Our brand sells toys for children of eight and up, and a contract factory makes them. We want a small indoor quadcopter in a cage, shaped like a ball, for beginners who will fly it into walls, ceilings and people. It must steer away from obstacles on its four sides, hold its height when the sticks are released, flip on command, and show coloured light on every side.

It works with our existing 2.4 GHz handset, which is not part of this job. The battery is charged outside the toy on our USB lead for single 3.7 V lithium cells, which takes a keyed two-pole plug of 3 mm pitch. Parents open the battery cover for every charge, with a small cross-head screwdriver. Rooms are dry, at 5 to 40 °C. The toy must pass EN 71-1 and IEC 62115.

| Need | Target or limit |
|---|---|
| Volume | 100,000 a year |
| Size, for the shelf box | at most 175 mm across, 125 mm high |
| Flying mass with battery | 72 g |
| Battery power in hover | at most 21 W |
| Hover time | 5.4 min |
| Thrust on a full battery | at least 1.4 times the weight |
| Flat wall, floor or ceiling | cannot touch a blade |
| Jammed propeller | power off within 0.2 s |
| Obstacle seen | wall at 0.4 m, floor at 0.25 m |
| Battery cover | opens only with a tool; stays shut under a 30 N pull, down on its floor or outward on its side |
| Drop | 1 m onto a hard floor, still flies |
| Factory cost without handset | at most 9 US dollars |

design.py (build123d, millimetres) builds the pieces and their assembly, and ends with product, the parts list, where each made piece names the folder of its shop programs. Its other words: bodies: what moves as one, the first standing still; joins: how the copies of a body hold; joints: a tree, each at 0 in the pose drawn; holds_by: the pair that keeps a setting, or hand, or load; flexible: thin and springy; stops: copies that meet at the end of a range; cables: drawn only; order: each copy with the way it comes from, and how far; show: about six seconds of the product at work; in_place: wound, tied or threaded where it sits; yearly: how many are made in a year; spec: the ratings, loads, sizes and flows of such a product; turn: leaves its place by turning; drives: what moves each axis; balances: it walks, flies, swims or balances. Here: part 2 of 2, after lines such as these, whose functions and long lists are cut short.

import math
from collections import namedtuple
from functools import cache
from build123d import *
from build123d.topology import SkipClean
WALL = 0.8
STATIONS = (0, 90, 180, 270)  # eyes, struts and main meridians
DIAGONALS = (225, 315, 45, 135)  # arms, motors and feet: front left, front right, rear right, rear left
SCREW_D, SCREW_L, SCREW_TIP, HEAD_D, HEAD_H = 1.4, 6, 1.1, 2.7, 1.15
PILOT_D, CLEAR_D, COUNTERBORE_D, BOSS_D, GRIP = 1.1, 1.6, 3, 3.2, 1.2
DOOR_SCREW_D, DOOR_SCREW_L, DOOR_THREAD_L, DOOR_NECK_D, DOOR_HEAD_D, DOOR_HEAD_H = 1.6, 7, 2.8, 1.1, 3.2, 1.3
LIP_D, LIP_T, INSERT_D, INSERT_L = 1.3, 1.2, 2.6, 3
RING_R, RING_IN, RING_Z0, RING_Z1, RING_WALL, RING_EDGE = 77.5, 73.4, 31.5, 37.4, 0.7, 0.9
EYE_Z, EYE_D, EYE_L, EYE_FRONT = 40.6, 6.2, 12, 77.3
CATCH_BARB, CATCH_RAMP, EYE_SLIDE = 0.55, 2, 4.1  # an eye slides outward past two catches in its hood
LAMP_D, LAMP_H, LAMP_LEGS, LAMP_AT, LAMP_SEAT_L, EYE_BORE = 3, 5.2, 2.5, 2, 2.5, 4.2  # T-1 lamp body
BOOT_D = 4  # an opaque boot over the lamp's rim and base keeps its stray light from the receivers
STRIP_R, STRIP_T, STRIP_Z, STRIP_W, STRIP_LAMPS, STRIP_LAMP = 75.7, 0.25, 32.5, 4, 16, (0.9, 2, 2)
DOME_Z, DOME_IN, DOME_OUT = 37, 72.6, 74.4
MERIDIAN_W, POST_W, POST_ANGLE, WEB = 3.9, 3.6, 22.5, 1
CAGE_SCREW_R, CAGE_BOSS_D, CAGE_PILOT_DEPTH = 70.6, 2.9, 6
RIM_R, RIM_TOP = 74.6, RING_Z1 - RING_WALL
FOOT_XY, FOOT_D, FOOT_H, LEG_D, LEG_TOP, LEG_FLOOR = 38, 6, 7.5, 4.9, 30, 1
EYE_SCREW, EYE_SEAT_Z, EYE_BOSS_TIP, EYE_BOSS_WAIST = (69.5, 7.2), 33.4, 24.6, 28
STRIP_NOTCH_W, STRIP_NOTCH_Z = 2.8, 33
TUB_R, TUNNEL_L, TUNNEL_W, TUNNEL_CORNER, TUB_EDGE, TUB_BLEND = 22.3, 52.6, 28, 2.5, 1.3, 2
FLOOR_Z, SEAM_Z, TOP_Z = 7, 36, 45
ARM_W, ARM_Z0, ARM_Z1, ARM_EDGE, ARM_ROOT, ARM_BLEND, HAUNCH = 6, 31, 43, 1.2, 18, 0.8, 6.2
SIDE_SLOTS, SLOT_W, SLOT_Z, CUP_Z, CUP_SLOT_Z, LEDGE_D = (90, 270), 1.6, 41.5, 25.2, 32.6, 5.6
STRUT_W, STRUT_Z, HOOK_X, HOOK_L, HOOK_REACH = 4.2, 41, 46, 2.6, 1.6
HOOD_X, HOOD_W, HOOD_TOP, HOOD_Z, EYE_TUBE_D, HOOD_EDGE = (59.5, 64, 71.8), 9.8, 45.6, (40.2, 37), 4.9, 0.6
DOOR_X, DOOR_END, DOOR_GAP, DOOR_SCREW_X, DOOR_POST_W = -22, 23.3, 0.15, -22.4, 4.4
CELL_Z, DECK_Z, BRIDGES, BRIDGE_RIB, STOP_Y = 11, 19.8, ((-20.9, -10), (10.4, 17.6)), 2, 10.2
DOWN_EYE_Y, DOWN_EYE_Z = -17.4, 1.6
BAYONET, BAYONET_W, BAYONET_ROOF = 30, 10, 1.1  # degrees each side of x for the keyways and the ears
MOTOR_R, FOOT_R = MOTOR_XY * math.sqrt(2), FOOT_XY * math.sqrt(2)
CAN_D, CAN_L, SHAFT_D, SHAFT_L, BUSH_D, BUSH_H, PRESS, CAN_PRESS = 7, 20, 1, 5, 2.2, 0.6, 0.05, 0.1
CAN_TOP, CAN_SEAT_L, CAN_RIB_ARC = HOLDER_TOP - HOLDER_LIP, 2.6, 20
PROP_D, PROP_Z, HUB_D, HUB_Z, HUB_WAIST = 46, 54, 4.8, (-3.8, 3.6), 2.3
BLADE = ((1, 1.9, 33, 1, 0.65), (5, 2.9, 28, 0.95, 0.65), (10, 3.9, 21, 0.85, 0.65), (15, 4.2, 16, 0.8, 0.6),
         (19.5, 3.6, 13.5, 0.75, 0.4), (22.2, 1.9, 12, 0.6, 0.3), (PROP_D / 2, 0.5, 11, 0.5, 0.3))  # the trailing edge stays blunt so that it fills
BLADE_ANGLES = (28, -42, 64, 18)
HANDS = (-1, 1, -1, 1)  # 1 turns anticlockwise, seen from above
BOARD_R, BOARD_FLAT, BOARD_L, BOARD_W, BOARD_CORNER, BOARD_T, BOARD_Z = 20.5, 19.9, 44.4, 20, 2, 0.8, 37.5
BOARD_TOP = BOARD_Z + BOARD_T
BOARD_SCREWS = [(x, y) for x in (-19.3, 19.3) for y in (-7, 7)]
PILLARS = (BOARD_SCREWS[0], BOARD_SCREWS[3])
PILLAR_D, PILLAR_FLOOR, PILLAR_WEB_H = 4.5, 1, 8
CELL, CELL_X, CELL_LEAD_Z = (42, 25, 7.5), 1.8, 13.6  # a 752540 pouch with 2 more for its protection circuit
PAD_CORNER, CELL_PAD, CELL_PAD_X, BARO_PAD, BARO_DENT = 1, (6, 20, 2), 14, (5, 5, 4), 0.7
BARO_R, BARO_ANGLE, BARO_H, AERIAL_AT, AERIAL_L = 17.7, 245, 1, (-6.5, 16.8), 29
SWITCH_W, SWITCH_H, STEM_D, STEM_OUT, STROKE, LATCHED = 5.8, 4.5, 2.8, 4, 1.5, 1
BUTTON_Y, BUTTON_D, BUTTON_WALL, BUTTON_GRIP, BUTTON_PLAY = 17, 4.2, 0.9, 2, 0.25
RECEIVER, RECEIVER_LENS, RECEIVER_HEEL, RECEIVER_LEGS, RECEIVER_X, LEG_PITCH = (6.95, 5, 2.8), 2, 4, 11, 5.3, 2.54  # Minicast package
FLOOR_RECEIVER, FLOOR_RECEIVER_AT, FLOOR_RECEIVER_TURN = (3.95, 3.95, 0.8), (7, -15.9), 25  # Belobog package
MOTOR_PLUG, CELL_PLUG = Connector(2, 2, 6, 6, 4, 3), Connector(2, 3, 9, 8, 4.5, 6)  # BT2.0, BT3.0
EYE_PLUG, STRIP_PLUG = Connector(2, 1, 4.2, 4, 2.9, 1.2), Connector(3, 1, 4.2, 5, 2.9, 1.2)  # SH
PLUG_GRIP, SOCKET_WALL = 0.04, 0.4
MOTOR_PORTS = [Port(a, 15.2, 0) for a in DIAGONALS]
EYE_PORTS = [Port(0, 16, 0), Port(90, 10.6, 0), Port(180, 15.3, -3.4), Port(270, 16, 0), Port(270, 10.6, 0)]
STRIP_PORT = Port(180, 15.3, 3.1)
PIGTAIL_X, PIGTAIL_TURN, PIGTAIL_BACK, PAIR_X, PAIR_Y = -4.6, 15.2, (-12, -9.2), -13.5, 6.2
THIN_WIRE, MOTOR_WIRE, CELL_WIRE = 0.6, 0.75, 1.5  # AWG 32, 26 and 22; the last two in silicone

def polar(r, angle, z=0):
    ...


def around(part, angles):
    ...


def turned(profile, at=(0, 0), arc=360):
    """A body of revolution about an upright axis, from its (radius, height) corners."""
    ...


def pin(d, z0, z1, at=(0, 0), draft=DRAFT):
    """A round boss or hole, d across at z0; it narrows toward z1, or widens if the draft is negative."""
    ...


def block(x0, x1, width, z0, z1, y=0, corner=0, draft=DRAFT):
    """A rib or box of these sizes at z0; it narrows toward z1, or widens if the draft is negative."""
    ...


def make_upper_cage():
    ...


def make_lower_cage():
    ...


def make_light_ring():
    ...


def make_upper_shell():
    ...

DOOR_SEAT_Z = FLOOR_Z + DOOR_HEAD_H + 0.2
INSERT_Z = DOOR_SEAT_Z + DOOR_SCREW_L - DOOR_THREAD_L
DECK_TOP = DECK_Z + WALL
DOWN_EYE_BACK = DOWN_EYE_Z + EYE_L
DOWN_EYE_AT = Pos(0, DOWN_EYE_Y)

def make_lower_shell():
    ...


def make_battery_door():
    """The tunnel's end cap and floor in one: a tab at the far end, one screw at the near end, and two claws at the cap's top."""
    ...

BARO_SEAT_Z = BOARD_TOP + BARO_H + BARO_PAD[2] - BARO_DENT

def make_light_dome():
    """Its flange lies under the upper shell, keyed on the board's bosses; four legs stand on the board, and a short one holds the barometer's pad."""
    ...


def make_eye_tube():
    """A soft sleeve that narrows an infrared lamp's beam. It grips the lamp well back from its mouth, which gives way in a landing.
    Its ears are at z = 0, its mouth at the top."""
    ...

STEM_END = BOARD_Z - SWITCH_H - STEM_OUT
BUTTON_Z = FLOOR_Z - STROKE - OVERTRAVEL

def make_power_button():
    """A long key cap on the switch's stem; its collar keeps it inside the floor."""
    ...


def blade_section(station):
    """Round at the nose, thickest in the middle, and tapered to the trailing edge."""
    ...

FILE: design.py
@cache
def make_propeller_ccw():
    (z0, z1), r = HUB_Z, HUB_D / 2
    bore, shaft_end = (SHAFT_D - PRESS) / 2, CAN_TOP + BUSH_H + SHAFT_L - PROP_Z
    with BuildPart() as propeller:
        add(turned([(0, z0), (r - 0.4, z0), (r, -HUB_WAIST), (r, HUB_WAIST), (r - 0.1, z1), (0, z1)]).rotate(Axis.Z, 90))
        fillet(propeller.edges().sort_by(Axis.Z)[-1], 1)
        add(around(Solid.make_loft([blade_section(station) for station in BLADE]), (0, 180)))
        add(turned([(0, z0), (bore + 0.25, z0), (bore, z0 + 0.3), (bore, shaft_end), (0, shaft_end)]), mode=Mode.SUBTRACT)
    return propeller.part


@cache
def make_propeller_cw():
    with BuildPart() as propeller:
        add(make_propeller_ccw())
        mirror(about=Plane.XZ, mode=Mode.REPLACE)
    return propeller.part


# ---- Board, pads and bought parts

@cache
def make_flight_board():
    with BuildPart() as board:
        with BuildSketch() as outline:
            Circle(BOARD_R)
            RectangleRounded(BOARD_L, BOARD_W, BOARD_CORNER)
            fillet(outline.vertices().sort_by(lambda v: abs(v.X))[:4], BOARD_CORNER)
            Rectangle(2 * BOARD_L, 2 * BOARD_FLAT, mode=Mode.INTERSECT)  # the flats let two eyes' leads past
            with Locations(BOARD_SCREWS):
                Circle(CLEAR_D / 2, mode=Mode.SUBTRACT)
        extrude(amount=BOARD_T)
    return board.part


def foam_pad(size):
    with BuildPart() as pad:
        with BuildSketch():
            RectangleRounded(*size[:2], PAD_CORNER)
        extrude(amount=size[2])
    return pad.part


def make_cell_pad():
    return foam_pad(CELL_PAD)


def make_barometer_pad():
    return foam_pad(BARO_PAD)


def make_motor_can():
    """Steel can, end cap, and the magnet on its bearing tube; z = 0 is the front face."""
    r, bore = CAN_D / 2, SHAFT_D / 2 + 0.02
    return turned([(bore, BUSH_H), (BUSH_D / 2, BUSH_H), (BUSH_D / 2, 0), (r - 0.3, 0), (r, -0.3), (r, -CAN_L), (0, -CAN_L), (0, 1.5 - CAN_L), (r - 0.4, 1.5 - CAN_L), (r - 0.4, -1), (r - 1.1, -1), (r - 1.1, 5 - CAN_L), (bore, 5 - CAN_L)])


def make_motor_rotor():
    """Shaft, commutator and the ironless cup winding."""
    r, shaft, top = CAN_D / 2, SHAFT_D / 2, BUSH_H + SHAFT_L
    return turned([(0, top), (shaft - 0.1, top), (shaft, top - 0.1), (shaft, 4.9 - CAN_L), (r - 0.95, 4.9 - CAN_L), (r - 0.95, -1.5), (r - 0.55, -1.5), (r - 0.55, 4 - CAN_L), (0.8, 4 - CAN_L), (0.8, 1.6 - CAN_L), (0, 1.6 - CAN_L)])


def make_cell():
    with BuildPart() as cell:
        Box(*CELL, align=(Align.CENTER, Align.CENTER, Align.MIN))
        fillet(cell.edges(), 2)
    return cell.part


def make_infrared_lamp():
    with BuildPart() as lamp:
        add(pin(LAMP_D, 0, LAMP_H, draft=0))
        fillet(lamp.edges().sort_by(Axis.Z)[-1], LAMP_D / 2 - 0.1)
        add(pin(BOOT_D, -LAMP_AT, 1, draft=0))
        with GridLocations(LEG_PITCH, 1, 2, 1):
            Box(0.5, 0.5, LAMP_LEGS, align=(Align.CENTER, Align.CENTER, Align.MAX))
    return lamp.part


def make_infrared_receiver():
    """Bent over on its legs, so that its lens looks up on the main axis. The legs go on through the board"""
    level = RECEIVER_LEGS + RECEIVER[2] / 2
    with BuildPart() as receiver:
        with Locations((RECEIVER_HEEL, 0, RECEIVER_LEGS)):
            Box(*RECEIVER, align=(Align.MAX, Align.CENTER, Align.MIN))
        with Locations((0, 0, RECEIVER_LEGS + RECEIVER[2])):
            Sphere(RECEIVER_LENS)
        with GridLocations(1, LEG_PITCH, 1, 3):
            with Locations((RECEIVER_X, 0, 0)):
                Box(0.5, 0.7, level, align=(Align.CENTER, Align.CENTER, Align.MIN))
            with Locations((RECEIVER_X + 0.25, 0, level)):
                Box(2, 0.7, 0.5, align=(Align.MAX, Align.CENTER, Align.CENTER))
    return receiver.part


def make_floor_receiver():
    with BuildPart() as receiver:
        Box(*FLOOR_RECEIVER, align=(Align.CENTER, Align.CENTER, Align.MAX))
    return receiver.part


def make_light_strip():
    """Springs out against the inside of the ring, over the basket's lugs. Open at the left eye, where its leads come through the rim."""
    gap = 2
    with BuildPart() as strip:
        add(turned([(STRIP_R, 0), (STRIP_R + STRIP_T, 0), (STRIP_R + STRIP_T, STRIP_W), (STRIP_R, STRIP_W)], arc=360 - gap).rotate(Axis.Z, 181.6 + gap))
        with Locations((0, 0, STRIP_W / 2)):
            with PolarLocations(STRIP_R + 0.1, STRIP_LAMPS, 180 / STRIP_LAMPS):
                Box(*STRIP_LAMP, align=(Align.MIN, Align.CENTER, Align.CENTER))
    return strip.part


def make_switch_body():
    with BuildPart() as body:
        Box(SWITCH_W, SWITCH_W, SWITCH_H, align=(Align.CENTER, Align.CENTER, Align.MAX))
        add(block(-2.3, 2.3, 4.6, 0.6 - SWITCH_H, 1.6 + STROKE - SWITCH_H, draft=0), mode=Mode.SUBTRACT)
        add(pin(STEM_D + 0.1, -SWITCH_H, 1 - SWITCH_H, draft=0), mode=Mode.SUBTRACT)
    return body.part


def make_switch_stem():
    with BuildPart() as stem:
        add(block(-2.25, 2.25, 4.5, 0.6 - SWITCH_H, 1.6 - SWITCH_H, draft=0))
        add(pin(STEM_D, -SWITCH_H - STEM_OUT, 1 - SWITCH_H, draft=0))
    return stem.part


def plug_nose(kind, grip=0.0):
    """The part of a plug that goes into its socket, with the key on its back."""
    deep = SOCKET_WALL * 2 - kind.l
    return block(deep, 0, kind.w - 2 * SOCKET_WALL + grip, SOCKET_WALL - grip / 2, kind.h - 2 * SOCKET_WALL + grip / 2, draft=0) + block(deep, 0, 1, SOCKET_WALL, kind.h - SOCKET_WALL, draft=0)


def make_socket(kind):
    """Its mouth is at x = 0, and it lies on z = 0."""
    with BuildPart() as socket:
        add(block(-kind.l, 0, kind.w, 0, kind.h, draft=0))
        add(plug_nose(kind), mode=Mode.SUBTRACT)
    return socket.part


def make_plug(kind):
    with BuildPart() as plug:
        add([plug_nose(kind, PLUG_GRIP), block(0, kind.out, kind.w, 0, kind.h, draft=0)])
    return plug.part


def pan_head(d, length, tip, head_d, head_h):
    """A cross-recessed screw; tip is the radius and length of its point."""
    with BuildPart() as screw:
        add(turned([(0, -length), (tip[0], -length), (d / 2, tip[1] - length), (d / 2, 0), (head_d / 2, 0), (head_d / 2, 0.6), (0.95, head_h), (0, head_h)]))
        with Locations((0, 0, head_h)):
            for turn in (0, 90):
                Box(1.5, 0.35, 1.2, rotation=(0, 0, turn), mode=Mode.SUBTRACT)
    return screw.part


def make_screw():
    return pan_head(SCREW_D, SCREW_L, (0.15, SCREW_TIP), HEAD_D, HEAD_H)


def make_door_screw():
    r, neck, end = DOOR_SCREW_D / 2, DOOR_NECK_D / 2, DOOR_THREAD_L - DOOR_SCREW_L
    with BuildPart() as screw:
        add(pan_head(DOOR_SCREW_D, DOOR_SCREW_L, (0.6, 0.2), DOOR_HEAD_D, DOOR_HEAD_H))
        add(turned([(neck, 0), (neck, end), (r, end), (r, 0)]), mode=Mode.SUBTRACT)
    return screw.part


def make_insert():
    return turned([(DOOR_SCREW_D / 2, 0), (INSERT_D / 2, 0), (INSERT_D / 2, -INSERT_L), (DOOR_SCREW_D / 2, -INSERT_L)])


# ---- Places

FLIP = Rot(180, 0, 0)


def port_place(port, kind):
    return Rot(0, 0, port.angle) * Pos(port.out - kind.h / 2, port.left, BOARD_Z - kind.l) * Rot(0, 90, 0)


PAIR = Pos(PAIR_X, PAIR_Y, DECK_TOP) * Rot(0, 0, 180)
MOTORS = [Pos(polar(MOTOR_R, a, CAN_TOP)) for a in DIAGONALS]
PROPELLERS = [Pos(polar(MOTOR_R, a, PROP_Z)) * Rot(0, 0, turn) for a, turn in zip(DIAGONALS, BLADE_ANGLES)]
EYES = [Rot(0, 0, a) * Location(Plane((EYE_FRONT - EYE_L, 0, EYE_Z), x_dir=(0, 1, 0), z_dir=(1, 0, 0))) for a in STATIONS] + [DOWN_EYE_AT * Pos(0, 0, DOWN_EYE_BACK) * Rot(0, 0, BAYONET) * FLIP]
SCREWS = (
    [Pos(*at, BOARD_Z - PILLAR_FLOOR if at in PILLARS else BOARD_Z) * FLIP for at in BOARD_SCREWS]
    + [Pos(polar(FOOT_R, a, LEG_TOP - LEG_FLOOR)) * FLIP for a in DIAGONALS]
    + [Rot(0, 0, a) * Pos(EYE_SCREW[0], side * EYE_SCREW[1], EYE_SEAT_Z + GRIP) for a in STATIONS for side in (-1, 1)]
    + [Pos(polar(CAGE_SCREW_R, POST_ANGLE + 45 * k, RING_Z1 - GRIP)) * FLIP for k in range(8)]
)


# ---- Leads, which show only under the left and right struts

def lead(d, colour, corners, place=Location()):
    """A wire along these corners, each rounded to a little over three diameters."""
    points = [(place * Pos(*p)).position for p in corners]
    ways = [(b - a).normalized() for a, b in zip(points, points[1:])]
    through = [(points[0], ways[0])]
    for corner, before, after in zip(points[1:], ways, ways[1:]):
        back = 3.05 * d * math.tan(math.radians(before.get_angle(after)) / 2)
        through += [(corner - before * back, before), (corner + after * back, after)] if back > 0.6 else [(corner, (before + after).normalized())]
    through.append((points[-1], ways[-1]))
    through = [now for now, last in zip(through, [None, *through]) if not last or (now[0] - last[0]).length > 0.4 or now is through[-1]]
    return {"d": d, "finish": colour + " plastic", "through": [["frame", [round(v, 2) for v in p], [round(v, 3) for v in way]] for p, way in through]}


def pole(port, kind, k):
    """Where the lead of a plug's k-th pole ends, with x in the port's direction."""
    return port.out, port.left + (k - (kind.poles - 1) / 2) * kind.pitch, BOARD_Z - kind.l - kind.out


def into_plug(port, kind, k, rise, dip):
    """A lead's last corners: down at rise to dip below its plug, across, and up into it."""
    x, y, z = pole(port, kind, k)
    return [(*rise, z - dip), (x, y, z - dip), (x, y, z)]


def motor_leads(port, colours):
    ledge, low, rise, high, fall, leads = CAN_TOP - CAN_L, CUP_Z + WALL + 0.5, MOTOR_R - 4.6, ARM_Z0 + 3, port.out + 4.7, []
    for k, colour in enumerate(colours):
        y = 1.2 * k - 0.6
        way = [(MOTOR_R, y, ledge), (MOTOR_R, y, low), (rise, y, low), (rise, y, high), (fall, y, high), *into_plug(port, MOTOR_PLUG, k, (fall, y), 2.4)]
        leads.append(lead(MOTOR_WIRE, colour, way, Rot(0, 0, port.angle)))
    return leads


def eye_leads(port):
    """Along the strut, and down past the board's edge; the rear pair goes round the power switch."""
    legs, high, leads = EYE_FRONT - EYE_L + LAMP_AT - LAMP_LEGS, TOP_Z - 1.8, []
    edge = BOARD_L / 2 + 0.9 if port.angle in (0, 180) else BOARD_FLAT + 0.55
    for k, side in enumerate((-1, 1)):
        lane, leg = side * 0.4, side * LEG_PITCH / 2
        sag = HOOD_Z[0] - 0.3 if port.angle == 0 else STRUT_Z + 1.4
        way = [(legs, leg, EYE_Z), (HOOD_X[1] - 0.5, leg, EYE_Z), (HOOD_X[0] + 1, lane, sag), (HOOK_X + 3, lane, high)]
        if port.angle == 90:
            level, aside = STRUT_Z + 1.2 - lane, lane - SWITCH_W / 2 - 1.3
            below = into_plug(port, EYE_PLUG, k, (edge, aside), 2)
            way += [(edge + 8, lane, high), (edge, lane, level), (edge, aside, level), below[0], (port.out + 3 + side * 0.2, aside, below[0][2]), *below[1:]]
        else:
            way += [(edge, lane, high), *into_plug(port, EYE_PLUG, k, (edge, lane), 2)]
        leads.append(lead(THIN_WIRE, "black", way, Rot(0, 0, port.angle)))
    return leads


def down_eye_leads():
    """Long enough to be plugged while the tub stands 35 off; the slack lies folded beside the cell's bay."""
    port, legs, fold, leads = EYE_PORTS[-1], DOWN_EYE_BACK - LAMP_AT + LAMP_LEGS, 4, []
    for k, side in enumerate((-1, 1)):
        x, y, z = pole(port, EYE_PLUG, k)
        leg = polar(side * LEG_PITCH / 2, BAYONET - port.angle) - Vector(DOWN_EYE_Y, 0)
        lane, low, top = -DOWN_EYE_Y - 0.9 - side * 0.35, legs + fold, legs + 3 * fold - side * 0.35
        folds = [(lane, across, low + level * fold) for across, level in ((-11.5, 0), (-11.5, 1), (4, 1))]
        way = [(leg.X, leg.Y, legs), (leg.X, leg.Y, low), *folds, (lane, 4, top), (lane, -8, top), (x, -8, top), (x, y, top), (x, y, z)]
        leads.append(lead(THIN_WIRE, "black", way, Rot(0, 0, port.angle)))
    return leads


def strip_leads():
    """They drop out of the left strut and pass between the cradle's ribs to the notch in the rim."""
    high, edge, end, leads = STRUT_Z + WALL + 0.45, BOARD_L / 2 + 1.8, STRIP_NOTCH_Z + 1, []
    for k, (colour, leave, low) in enumerate((("#0c5a50", 55, 30.6), ("red", 52.5, 32.6), ("#0c5a50", 54, 33.2))):
        lane = (k - 1) * 0.75
        way = [(STRIP_R, lane, end), (RIM_R - 2.5, lane, end), (68, lane, low), (64.5, lane, low + 0.8), (leave + 3.5, lane, high - 3.6), (leave - 2, lane, high), (edge, lane, high), *into_plug(STRIP_PORT, STRIP_PLUG, k, (edge, lane), 2.9)]
        leads.append(lead(THIN_WIRE, colour, way, Rot(0, 0, STRIP_PORT.angle)))
    return leads


def cell_leads():
    """The cell's own leads turn inside the door's cap. The flying lead, 65 long, lies in a loop over the bay,
    and lets the pair out through the doorway to 25 below the belly, where fingers take both halves."""
    end, turn, level, leads = CELL_X - CELL[0] / 2, 2.2 - TUNNEL_L / 2, DECK_TOP + CELL_PLUG.h / 2, []
    for colour, side in (("red", -1), ("black", 1)):
        lane = side * CELL_PLUG.pitch / 2
        y, far, back = PAIR_Y + lane, PIGTAIL_TURN + lane, PIGTAIL_BACK[1] - lane
        leads.append(lead(CELL_WIRE, colour, [(end, y, CELL_LEAD_Z), (turn, y, CELL_LEAD_Z), (turn, y, level), (PAIR_X - CELL_PLUG.out, y, level)]))
        leads.append(lead(CELL_WIRE, colour, [(PAIR_X + CELL_PLUG.l, y, level), (far, y, level), (far, back, level), (PIGTAIL_BACK[0], back, level), (PIGTAIL_X, -lane, level + 10), (PIGTAIL_X, -lane, BOARD_Z)]))
    return leads


def aerial():
    """A quarter wave at 2.4 GHz; it hangs free beside the power button."""
    return lead(THIN_WIRE, "grey", [(*AERIAL_AT, BOARD_Z), (*AERIAL_AT, BOARD_Z - AERIAL_L)])


if __name__ == "__main__":
    can, rotor, tube, lamp, screw, cell_pad = make_motor_can(), make_motor_rotor(), make_eye_tube(), make_infrared_lamp(), make_screw(), make_cell_pad()
    motor_socket, motor_plug, eye_socket, eye_plug = make_socket(MOTOR_PLUG), make_plug(MOTOR_PLUG), make_socket(EYE_PLUG), make_plug(EYE_PLUG)
    assembly = Compound(children=[
        Location() * make_upper_shell(),  # Upper shell-1
        Location() * make_lower_shell(),  # Lower shell-1
        Location() * make_battery_door(),  # Battery door-1
        Location() * make_light_dome(),  # Light dome-1
        Location() * make_upper_cage(),  # Upper cage-1
        FLIP * make_lower_cage(),  # Lower cage-1
        Location() * make_light_ring(),  # Light ring-1
        Pos(0, 0, STRIP_Z) * make_light_strip(),  # Light strip-1
        *[place * can for place in MOTORS],  # Motor can
        *[place * rotor for place in MOTORS],  # Motor rotor
        *[place * make_propeller_cw() for place, hand in zip(PROPELLERS, HANDS) if hand < 0],  # Propeller CW
        *[place * make_propeller_ccw() for place, hand in zip(PROPELLERS, HANDS) if hand > 0],  # Propeller CCW
        *[place * tube for place in EYES],  # Eye tube
        *[place * Pos(0, 0, LAMP_AT) * lamp for place in EYES],  # Infrared lamp
        Pos(0, 0, BOARD_Z) * make_flight_board(),  # Flight board-1
        Pos(0, 0, BOARD_TOP) * make_infrared_receiver(),  # Infrared receiver-1
        Pos(*FLOOR_RECEIVER_AT, BOARD_Z) * Rot(0, 0, FLOOR_RECEIVER_TURN) * make_floor_receiver(),  # Floor receiver-1
        Rot(0, 0, BARO_ANGLE) * Pos(BARO_R, 0, BARO_SEAT_Z - BARO_PAD[2]) * make_barometer_pad(),  # Barometer pad-1
        Pos(0, BUTTON_Y, BOARD_Z) * make_switch_body(),  # Switch body-1
        Pos(0, BUTTON_Y, BOARD_Z) * make_switch_stem(),  # Switch stem-1
        Pos(0, BUTTON_Y, BUTTON_Z) * make_power_button(),  # Power button-1
        *[port_place(port, MOTOR_PLUG) * motor_socket for port in MOTOR_PORTS],  # Motor socket
        *[port_place(port, MOTOR_PLUG) * motor_plug for port in MOTOR_PORTS],  # Motor plug
        *[port_place(port, EYE_PLUG) * eye_socket for port in EYE_PORTS],  # Eye socket
        *[port_place(port, EYE_PLUG) * eye_plug for port in EYE_PORTS],  # Eye plug
        port_place(STRIP_PORT, STRIP_PLUG) * make_socket(STRIP_PLUG),  # Strip socket-1
        port_place(STRIP_PORT, STRIP_PLUG) * make_plug(STRIP_PLUG),  # Strip plug-1
        PAIR * make_socket(CELL_PLUG),  # Cell socket-1
        PAIR * make_plug(CELL_PLUG),  # Cell plug-1
        Pos(CELL_X, 0, CELL_Z) * make_cell(),  # Cell-1
        *[Pos(x, 0, DECK_Z - CELL_PAD[2]) * cell_pad for x in (-CELL_PAD_X, CELL_PAD_X)],  # Cell pad
        *[place * screw for place in SCREWS],  # Screw
        Pos(DOOR_SCREW_X, 0, INSERT_Z) * FLIP * make_insert(),  # Insert-1
        Pos(DOOR_SCREW_X, 0, DOOR_SEAT_Z) * FLIP * make_door_screw(),  # Door screw-1
    ])

UP, DOWN = [0, 0, 1], [0, 0, -1]
ROTORS = ("front left", "front right", "rear right", "rear left")
BLADES = ("Propeller CW-1", "Propeller CCW-1", "Propeller CW-2", "Propeller CCW-2")
MOTOR = "coreless DC motor 7 x 20, 3.7 V 2.9 A, 19000 rpm a volt, shaft 1 x 5"
SWITCH = "latching push switch 5.8 x 5.8, 12 V 0.5 A"


def copies(name, first, last):
    return [f"{name}-{k}" for k in range(first, last + 1)]


def put(names, way, travel):
    return {"put": [names] if isinstance(names, str) else names, "from": [round(v, 4) for v in way], "travel": travel}


def eye_group(k):
    back = (EYES[k - 1] * Pos(0, 0, -1)).position - EYES[k - 1].position
    return {"group": f"eye {k}", "steps": [{"put": [f"Eye tube-{k}"]}, put(f"Infrared lamp-{k}", back, 12)]}


def spin(turns):
    return {name: hand * 360 * n for name, hand, n in zip(ROTORS, HANDS, turns)}


product = {
    "name": "A caged toy quadcopter",
    "yearly": 100000,
    "pieces": {
        "Upper cage": {"folder": "upper_cage", "material": "PP", "finish": "white plastic"},
        "Lower cage": {"folder": "lower_cage", "material": "PP", "finish": "white plastic"},
        "Light ring": {"folder": "light_ring", "material": "PP", "finish": "#ecebf4 plastic"},
        "Upper shell": {"folder": "upper_shell", "material": "PP", "finish": "white plastic"},
        "Lower shell": {"folder": "lower_shell", "material": "PP", "finish": "white plastic"},
        "Battery door": {"folder": "battery_door", "material": "PP", "finish": "white plastic"},
        "Light dome": {"folder": "light_dome", "material": "PS", "finish": "clear"},
        "Propeller CW": {"folder": "propeller_cw", "material": "PP", "finish": "#52d62a plastic"},
        "Propeller CCW": {"folder": "propeller_ccw", "material": "PP", "finish": "#52d62a plastic"},
        "Eye tube": {"folder": "eye_tube", "material": "TPE", "finish": "black plastic"},
        "Power button": {"folder": "power_button", "material": "ABS", "finish": "white plastic"},
        "Flight board": {"folder": "flight_board", "material": "FR4", "finish": "green plastic"},
        "Cell pad": {"folder": "cell_pad", "material": "foam", "finish": "black foam"},
        "Barometer pad": {"folder": "barometer_pad", "material": "foam", "finish": "black foam"},
        # The two hands of motor differ in their brushes and their leads' colours, and stand under one name
        "Motor can": {"bought": MOTOR, "material": "steel", "finish": "nickel", "grams": 2.5},
        "Motor rotor": {"bought": MOTOR, "material": "steel", "finish": "copper", "grams": 0.5},
        "Cell": {"bought": "lithium-polymer cell 752540, 3.7 V 500 mAh 30C, 42 long with its protection circuit and thermistor", "material": "aluminium", "finish": "aluminium", "grams": 13},
        "Light strip": {"bought": "flexible LED strip 4 x 473, 16 red, green and blue LEDs with their resistors in two groups, 3.7 V 0.5 W", "material": "PET", "finish": "white plastic", "grams": 1, "flexible": True},
        "Infrared lamp": {"bought": "infrared LED 3 mm, 940 nm, 1.3 V 0.03 W, prewired, its base sealed in an opaque black boot", "material": "epoxy", "finish": "#15151c plastic", "grams": 0.11},
        "Infrared receiver": {"bought": "infrared receiver 38 kHz TSOP38238, 2.5 to 5.5 V", "material": "epoxy", "finish": "black plastic", "grams": 0.25},
        "Floor receiver": {"bought": "infrared receiver 38 kHz TSOP57238, 2.5 to 5.5 V", "material": "epoxy", "finish": "black plastic", "grams": 0.03},
        "Switch body": {"bought": SWITCH, "material": "PA6", "finish": "black plastic", "grams": 0.15},
        "Switch stem": {"bought": SWITCH, "material": "PA6", "finish": "blue plastic", "grams": 0.05},
        "Motor socket": {"bought": "top-entry socket BT2.0, 2 poles at 2.0, 9 A", "material": "PA6", "finish": "white plastic", "grams": 0.15},
        "Motor plug": {"bought": "keyed plug BT2.0, 2 poles at 2.0, 9 A", "material": "PA6", "finish": "white plastic", "grams": 0.1},
        "Eye socket": {"bought": "top-entry socket JST SH, 2 poles at 1.0, 1 A", "material": "PA6", "finish": "ivory plastic", "grams": 0.04},
        "Eye plug": {"bought": "keyed plug JST SH, 2 poles at 1.0, 1 A", "material": "PA6", "finish": "white plastic", "grams": 0.02},
        "Strip socket": {"bought": "top-entry socket JST SH, 3 poles at 1.0, 1 A", "material": "PA6", "finish": "ivory plastic", "grams": 0.05},
        "Strip plug": {"bought": "keyed plug JST SH, 3 poles at 1.0, 1 A", "material": "PA6", "finish": "white plastic", "grams": 0.03},
        "Cell socket": {"bought": "battery socket BT3.0 on a flying lead, 2 poles at 3.0, 15 A", "material": "PA6", "finish": "white plastic", "grams": 0.3},
        "Cell plug": {"bought": "keyed battery plug BT3.0, 2 poles at 3.0, 15 A", "material": "PA6", "finish": "white plastic", "grams": 0.25},
        "Screw": {"bought": "TAPPING 1.4x6"},
        "Door screw": {"bought": "captive pan head screw M1.6 x 7, cross recess, with a neck of 1.1", "material": "steel", "finish": "zinc steel",
                       "threads": [{"male": True, "d": DOOR_SCREW_D, "pitch": 0.35, "from": [0, 0, DOOR_THREAD_L - DOOR_SCREW_L], "to": [0, 0, -DOOR_SCREW_L]}]},
        "Insert": {"bought": "INSERT M1.6x3"},
    },
    "bodies": {
        "frame": ["Upper shell-1"],
        **{name + " rotor": [f"Motor rotor-{k}", blade] for k, (name, blade) in enumerate(zip(ROTORS, BLADES), 1)},
        "button": ["Switch stem-1", "Power button-1"],
    },
    "joins": [
        *[[can, "Upper shell-1", "press"] for can in copies("Motor can", 1, 4)],
        *[[blade, shaft, "press"] for blade, shaft in zip(BLADES, copies("Motor rotor", 1, 4))],
        *[[f"Infrared lamp-{k}", f"Eye tube-{k}", "press"] for k in range(1, 6)],
        *[[tube, "Upper shell-1", "snap"] for tube in copies("Eye tube", 1, 4)],
        ["Eye tube-5", "Lower shell-1", "press"],  # a bayonet holds it both ways, and the tight seat only keeps it from turning back
        ["Insert-1", "Lower shell-1", "press"],  # knurled and sunk in hot
        ["Power button-1", "Switch stem-1", "press"],  # a light push fit; a loose one stays captive between stem and floor
        *[[part, "Flight board-1", "solder"] for part in (*copies("Motor socket", 1, 4), *copies("Eye socket", 1, 5), "Strip socket-1", "Switch body-1", "Infrared receiver-1", "Floor receiver-1")],
        # The plugs hold by their spring contacts, and pull out by hand
        *[[f"{kind} plug-{k}", f"{kind} socket-{k}", "press"] for kind, count in (("Motor", 4), ("Eye", 5), ("Strip", 1), ("Cell", 1)) for k in range(1, count + 1)],
        ["Cell socket-1", "Lower shell-1", "rests"],  # in its trough, where the four stiff leads keep it
        # The pads are self-adhesive on one face. The barometer's is open-celled and sticks to the dome; its bare face lies on the chip's vent.
        ["Barometer pad-1", "Light dome-1", "glue"],
        *[[pad, "Cell-1", "glue"] for pad in copies("Cell pad", 1, 2)],
    ],
    "joints": [
        *[{"name": name, "type": "hinge", "on": "frame", "moves": name + " rotor", "at": list(place.position), "axis": UP} for name, place in zip(ROTORS, MOTORS)],
        {"name": "power", "type": "slide", "on": "frame", "moves": "button", "at": [0, BUTTON_Y, STEM_END], "axis": UP, "range": [0, STROKE], "holds_by": ["Switch body-1", "Switch stem-1"]},
    ],
    "stops": [{"joint": "power", "at": end, "between": ["Switch stem-1", "Switch body-1"]} for end in (0, STROKE)],

    # Direct drive, 0.5 mN m an ampere, 0.345 ohms, 0.1 A unloaded; a propeller gives 19.5 g for 0.83 mN m at 27000 rpm.
    # Each motor has 0.04 ohms more in its MOSFET, shunt and leads; all share 0.08 in the cell, its protection, plug, leads and fuse.
    # Full throttle, with that sag: 4.2 V, 147 g at 12.9 A; 3.7 V, 124 g at 10.9 A; 3.5 V, 115 g at 10.1 A. The arms take 8 % of it.
    # Hover: 28800 rpm, 0.95 mN m, 2 A at 2.3 V a motor. Peak: 6.2 A, the controller's limit.
    "drives": [{"joint": name, "by": [f"Motor can-{k}", f"Motor rotor-{k}"], "rated": 0.0014, "peak": 0.003, "speed": 312000, "brake": False} for k, name in enumerate(ROTORS, 1)],
    "balances": True,
    # Rails: VBAT, from the 15 A cell by the 15 A plug and a 15 A fuse: 3.3 V and 5.9 A in hover, 2.7 V at the least.
    #        VSW, VBAT behind a MOSFET whose gate the power switch pulls down, 0.25 A; it stays on the board.
    #        VLED, VSW behind a resettable fuse of 0.35 A, 0.2 A: eyes and lights.
    #        +2V6, from the regulator on VSW, 0.05 A: logic, radio, sensors.
    # Motors 1 to 4: VBAT and the low-side MOSFETs (60 A), by 9 A plugs and the pairs in the arms. No brakes and no encoders.
    # The processor reads a shunt under each MOSFET. It holds one motor to 6.2 A and all four to 14 A,
    # and stops them all when one takes over half its standstill current at that voltage, or over 4 A, for 0.1 s, which is a jammed propeller.
    # Eyes 1 to 4 and the downward eye fire in turn: VLED through 68 ohms and a small MOSFET each, 30 mA, by the pairs in the struts and in the tub.
    # The side eyes' receiver looks up into the dome's cone, which gives it a fifth of the echo from any side: a wall is seen at about 0.5 m.
    # The floor receiver, under the board, looks down through the sight hole, to about 0.3 m.
    # Light strip: VLED and two switched returns under the left strut. Gyro, barometer and radio are on the board.
    # Stop: the handset's button, or the power switch; without +2V6 the gate pull-downs shut all four MOSFETs.
    "cables": [
        *[wire for port, hand in zip(MOTOR_PORTS, HANDS) for wire in motor_leads(port, ("red", "blue") if hand < 0 else ("white", "black"))],
        *[wire for port in EYE_PORTS[:4] for wire in eye_leads(port)],
        *down_eye_leads(),
        *strip_leads(),
        *cell_leads(),
        aerial(),
    ],
    # The upper shell lies on its back in a nest until the basket is screwed on, so that all stays where it is put and every socket faces the hand.
    "order": [
        {"put": ["Upper shell-1"]},
        put("Light dome-1", DOWN, 30),
        put("Barometer pad-1", DOWN, 10),
        {"group": "board", "steps": [
            {"put": ["Flight board-1"]},
            put("Infrared receiver-1", UP, 10),
            put([*copies("Motor socket", 1, 4), *copies("Eye socket", 1, 5), "Strip socket-1", "Floor receiver-1"], DOWN, 10),
            put(["Switch body-1", "Switch stem-1"], DOWN, 10),
        ]},
        put("@board", DOWN, 25),
        put(copies("Screw", 2, 3), DOWN, 15),
        {"group": "ring", "steps": [{"put": ["Light ring-1"]}, {"put": ["Light strip-1"], "in_place": "wound"}]},
        put("@ring", DOWN, 20),
        *[eye_group(k) for k in range(1, 6)],
        *[{"put": [f"@eye {k}"], "path": [[round(v, 3) for v in polar(-EYE_SLIDE, angle)], [0, 0, -15]]} for k, angle in enumerate(STATIONS, 1)],
        put([*copies("Eye plug", 1, 4), "Strip plug-1"], DOWN, 10),
        *[put([f"Motor can-{k}", f"Motor rotor-{k}"], DOWN, 25) for k in range(1, 5)],
        put(copies("Motor plug", 1, 4), DOWN, 10),
        put("Power button-1", DOWN, 10),
        {"group": "tub", "steps": [
            {"put": ["Lower shell-1"]},
            put("Insert-1", DOWN, 15),
            {"put": ["@eye 5"], "turn": {"at": [0, DOWN_EYE_Y, 0], "axis": UP, "angle": -2 * BAYONET}, "path": [[0, 0, -15]]},
        ]},
        put("Eye plug-5", DOWN, 10),
        put("@tub", DOWN, 35),  # the flying lead hangs out through the doorway
        put(["Screw-1", "Screw-4"], DOWN, 35),
        put("Lower cage-1", DOWN, 50),
        put(copies("Screw", 5, 8), DOWN, 40),
        put(copies("Screw", 9, 16), UP, 20),
        put(list(BLADES), UP, 15),
        put("Upper cage-1", UP, 30),
        put(copies("Screw", 17, 24), DOWN, 35),
        {"group": "pair", "steps": [{"put": ["Cell socket-1"]}, put("Cell plug-1", [-1, 0, 0], 12)]},
        {"put": ["@pair"], "path": [[-24, 0, 0], [0, 0, -35]]},
        {"group": "pack", "steps": [{"put": ["Cell-1"]}, put(copies("Cell pad", 1, 2), UP, 5)]},
        put("@pack", DOWN, 25),
        {"put": ["Battery door-1"], "turn": {"at": [DOOR_END, 0, FLOOR_Z + 0.2], "axis": [0, 1, 0], "angle": -20}, "path": [[-2.1, 0, -0.75], [0, 0, -40]]},
        put("Door screw-1", DOWN, 15),
    ],
    "show": [
        {"move": {"power": STROKE}, "seconds": 0.3},
        {"move": {"power": LATCHED}, "light": True, "seconds": 0.3},
        {"move": spin((2, 2, 2, 2)), "light": True, "seconds": 1.4, "steady": True},
        {"move": spin((10, 10, 10, 10)), "light": True, "seconds": 2, "steady": True},
        {"move": spin((19, 15, 19, 15)), "light": True, "seconds": 2, "steady": True},
    ],
    "spec": {"size": [2 * RING_R, 2 * RING_R, DOME_Z + DOME_OUT], "grams": 72, "volts": 3.7, "watts": 21, "run_hours": 0.09,
             # the pull that a toy's battery cover must stand: on its floor, and on the top of its cap
             "loads": [{"on": "Battery door-1", "newtons": 30, "way": DOWN, "at": [0, 0, FLOOR_Z]},
                       {"on": "Battery door-1", "newtons": 30, "way": [-1, 0, 0], "at": [-TUNNEL_L / 2, 0, SEAM_Z - 2]}]},
}
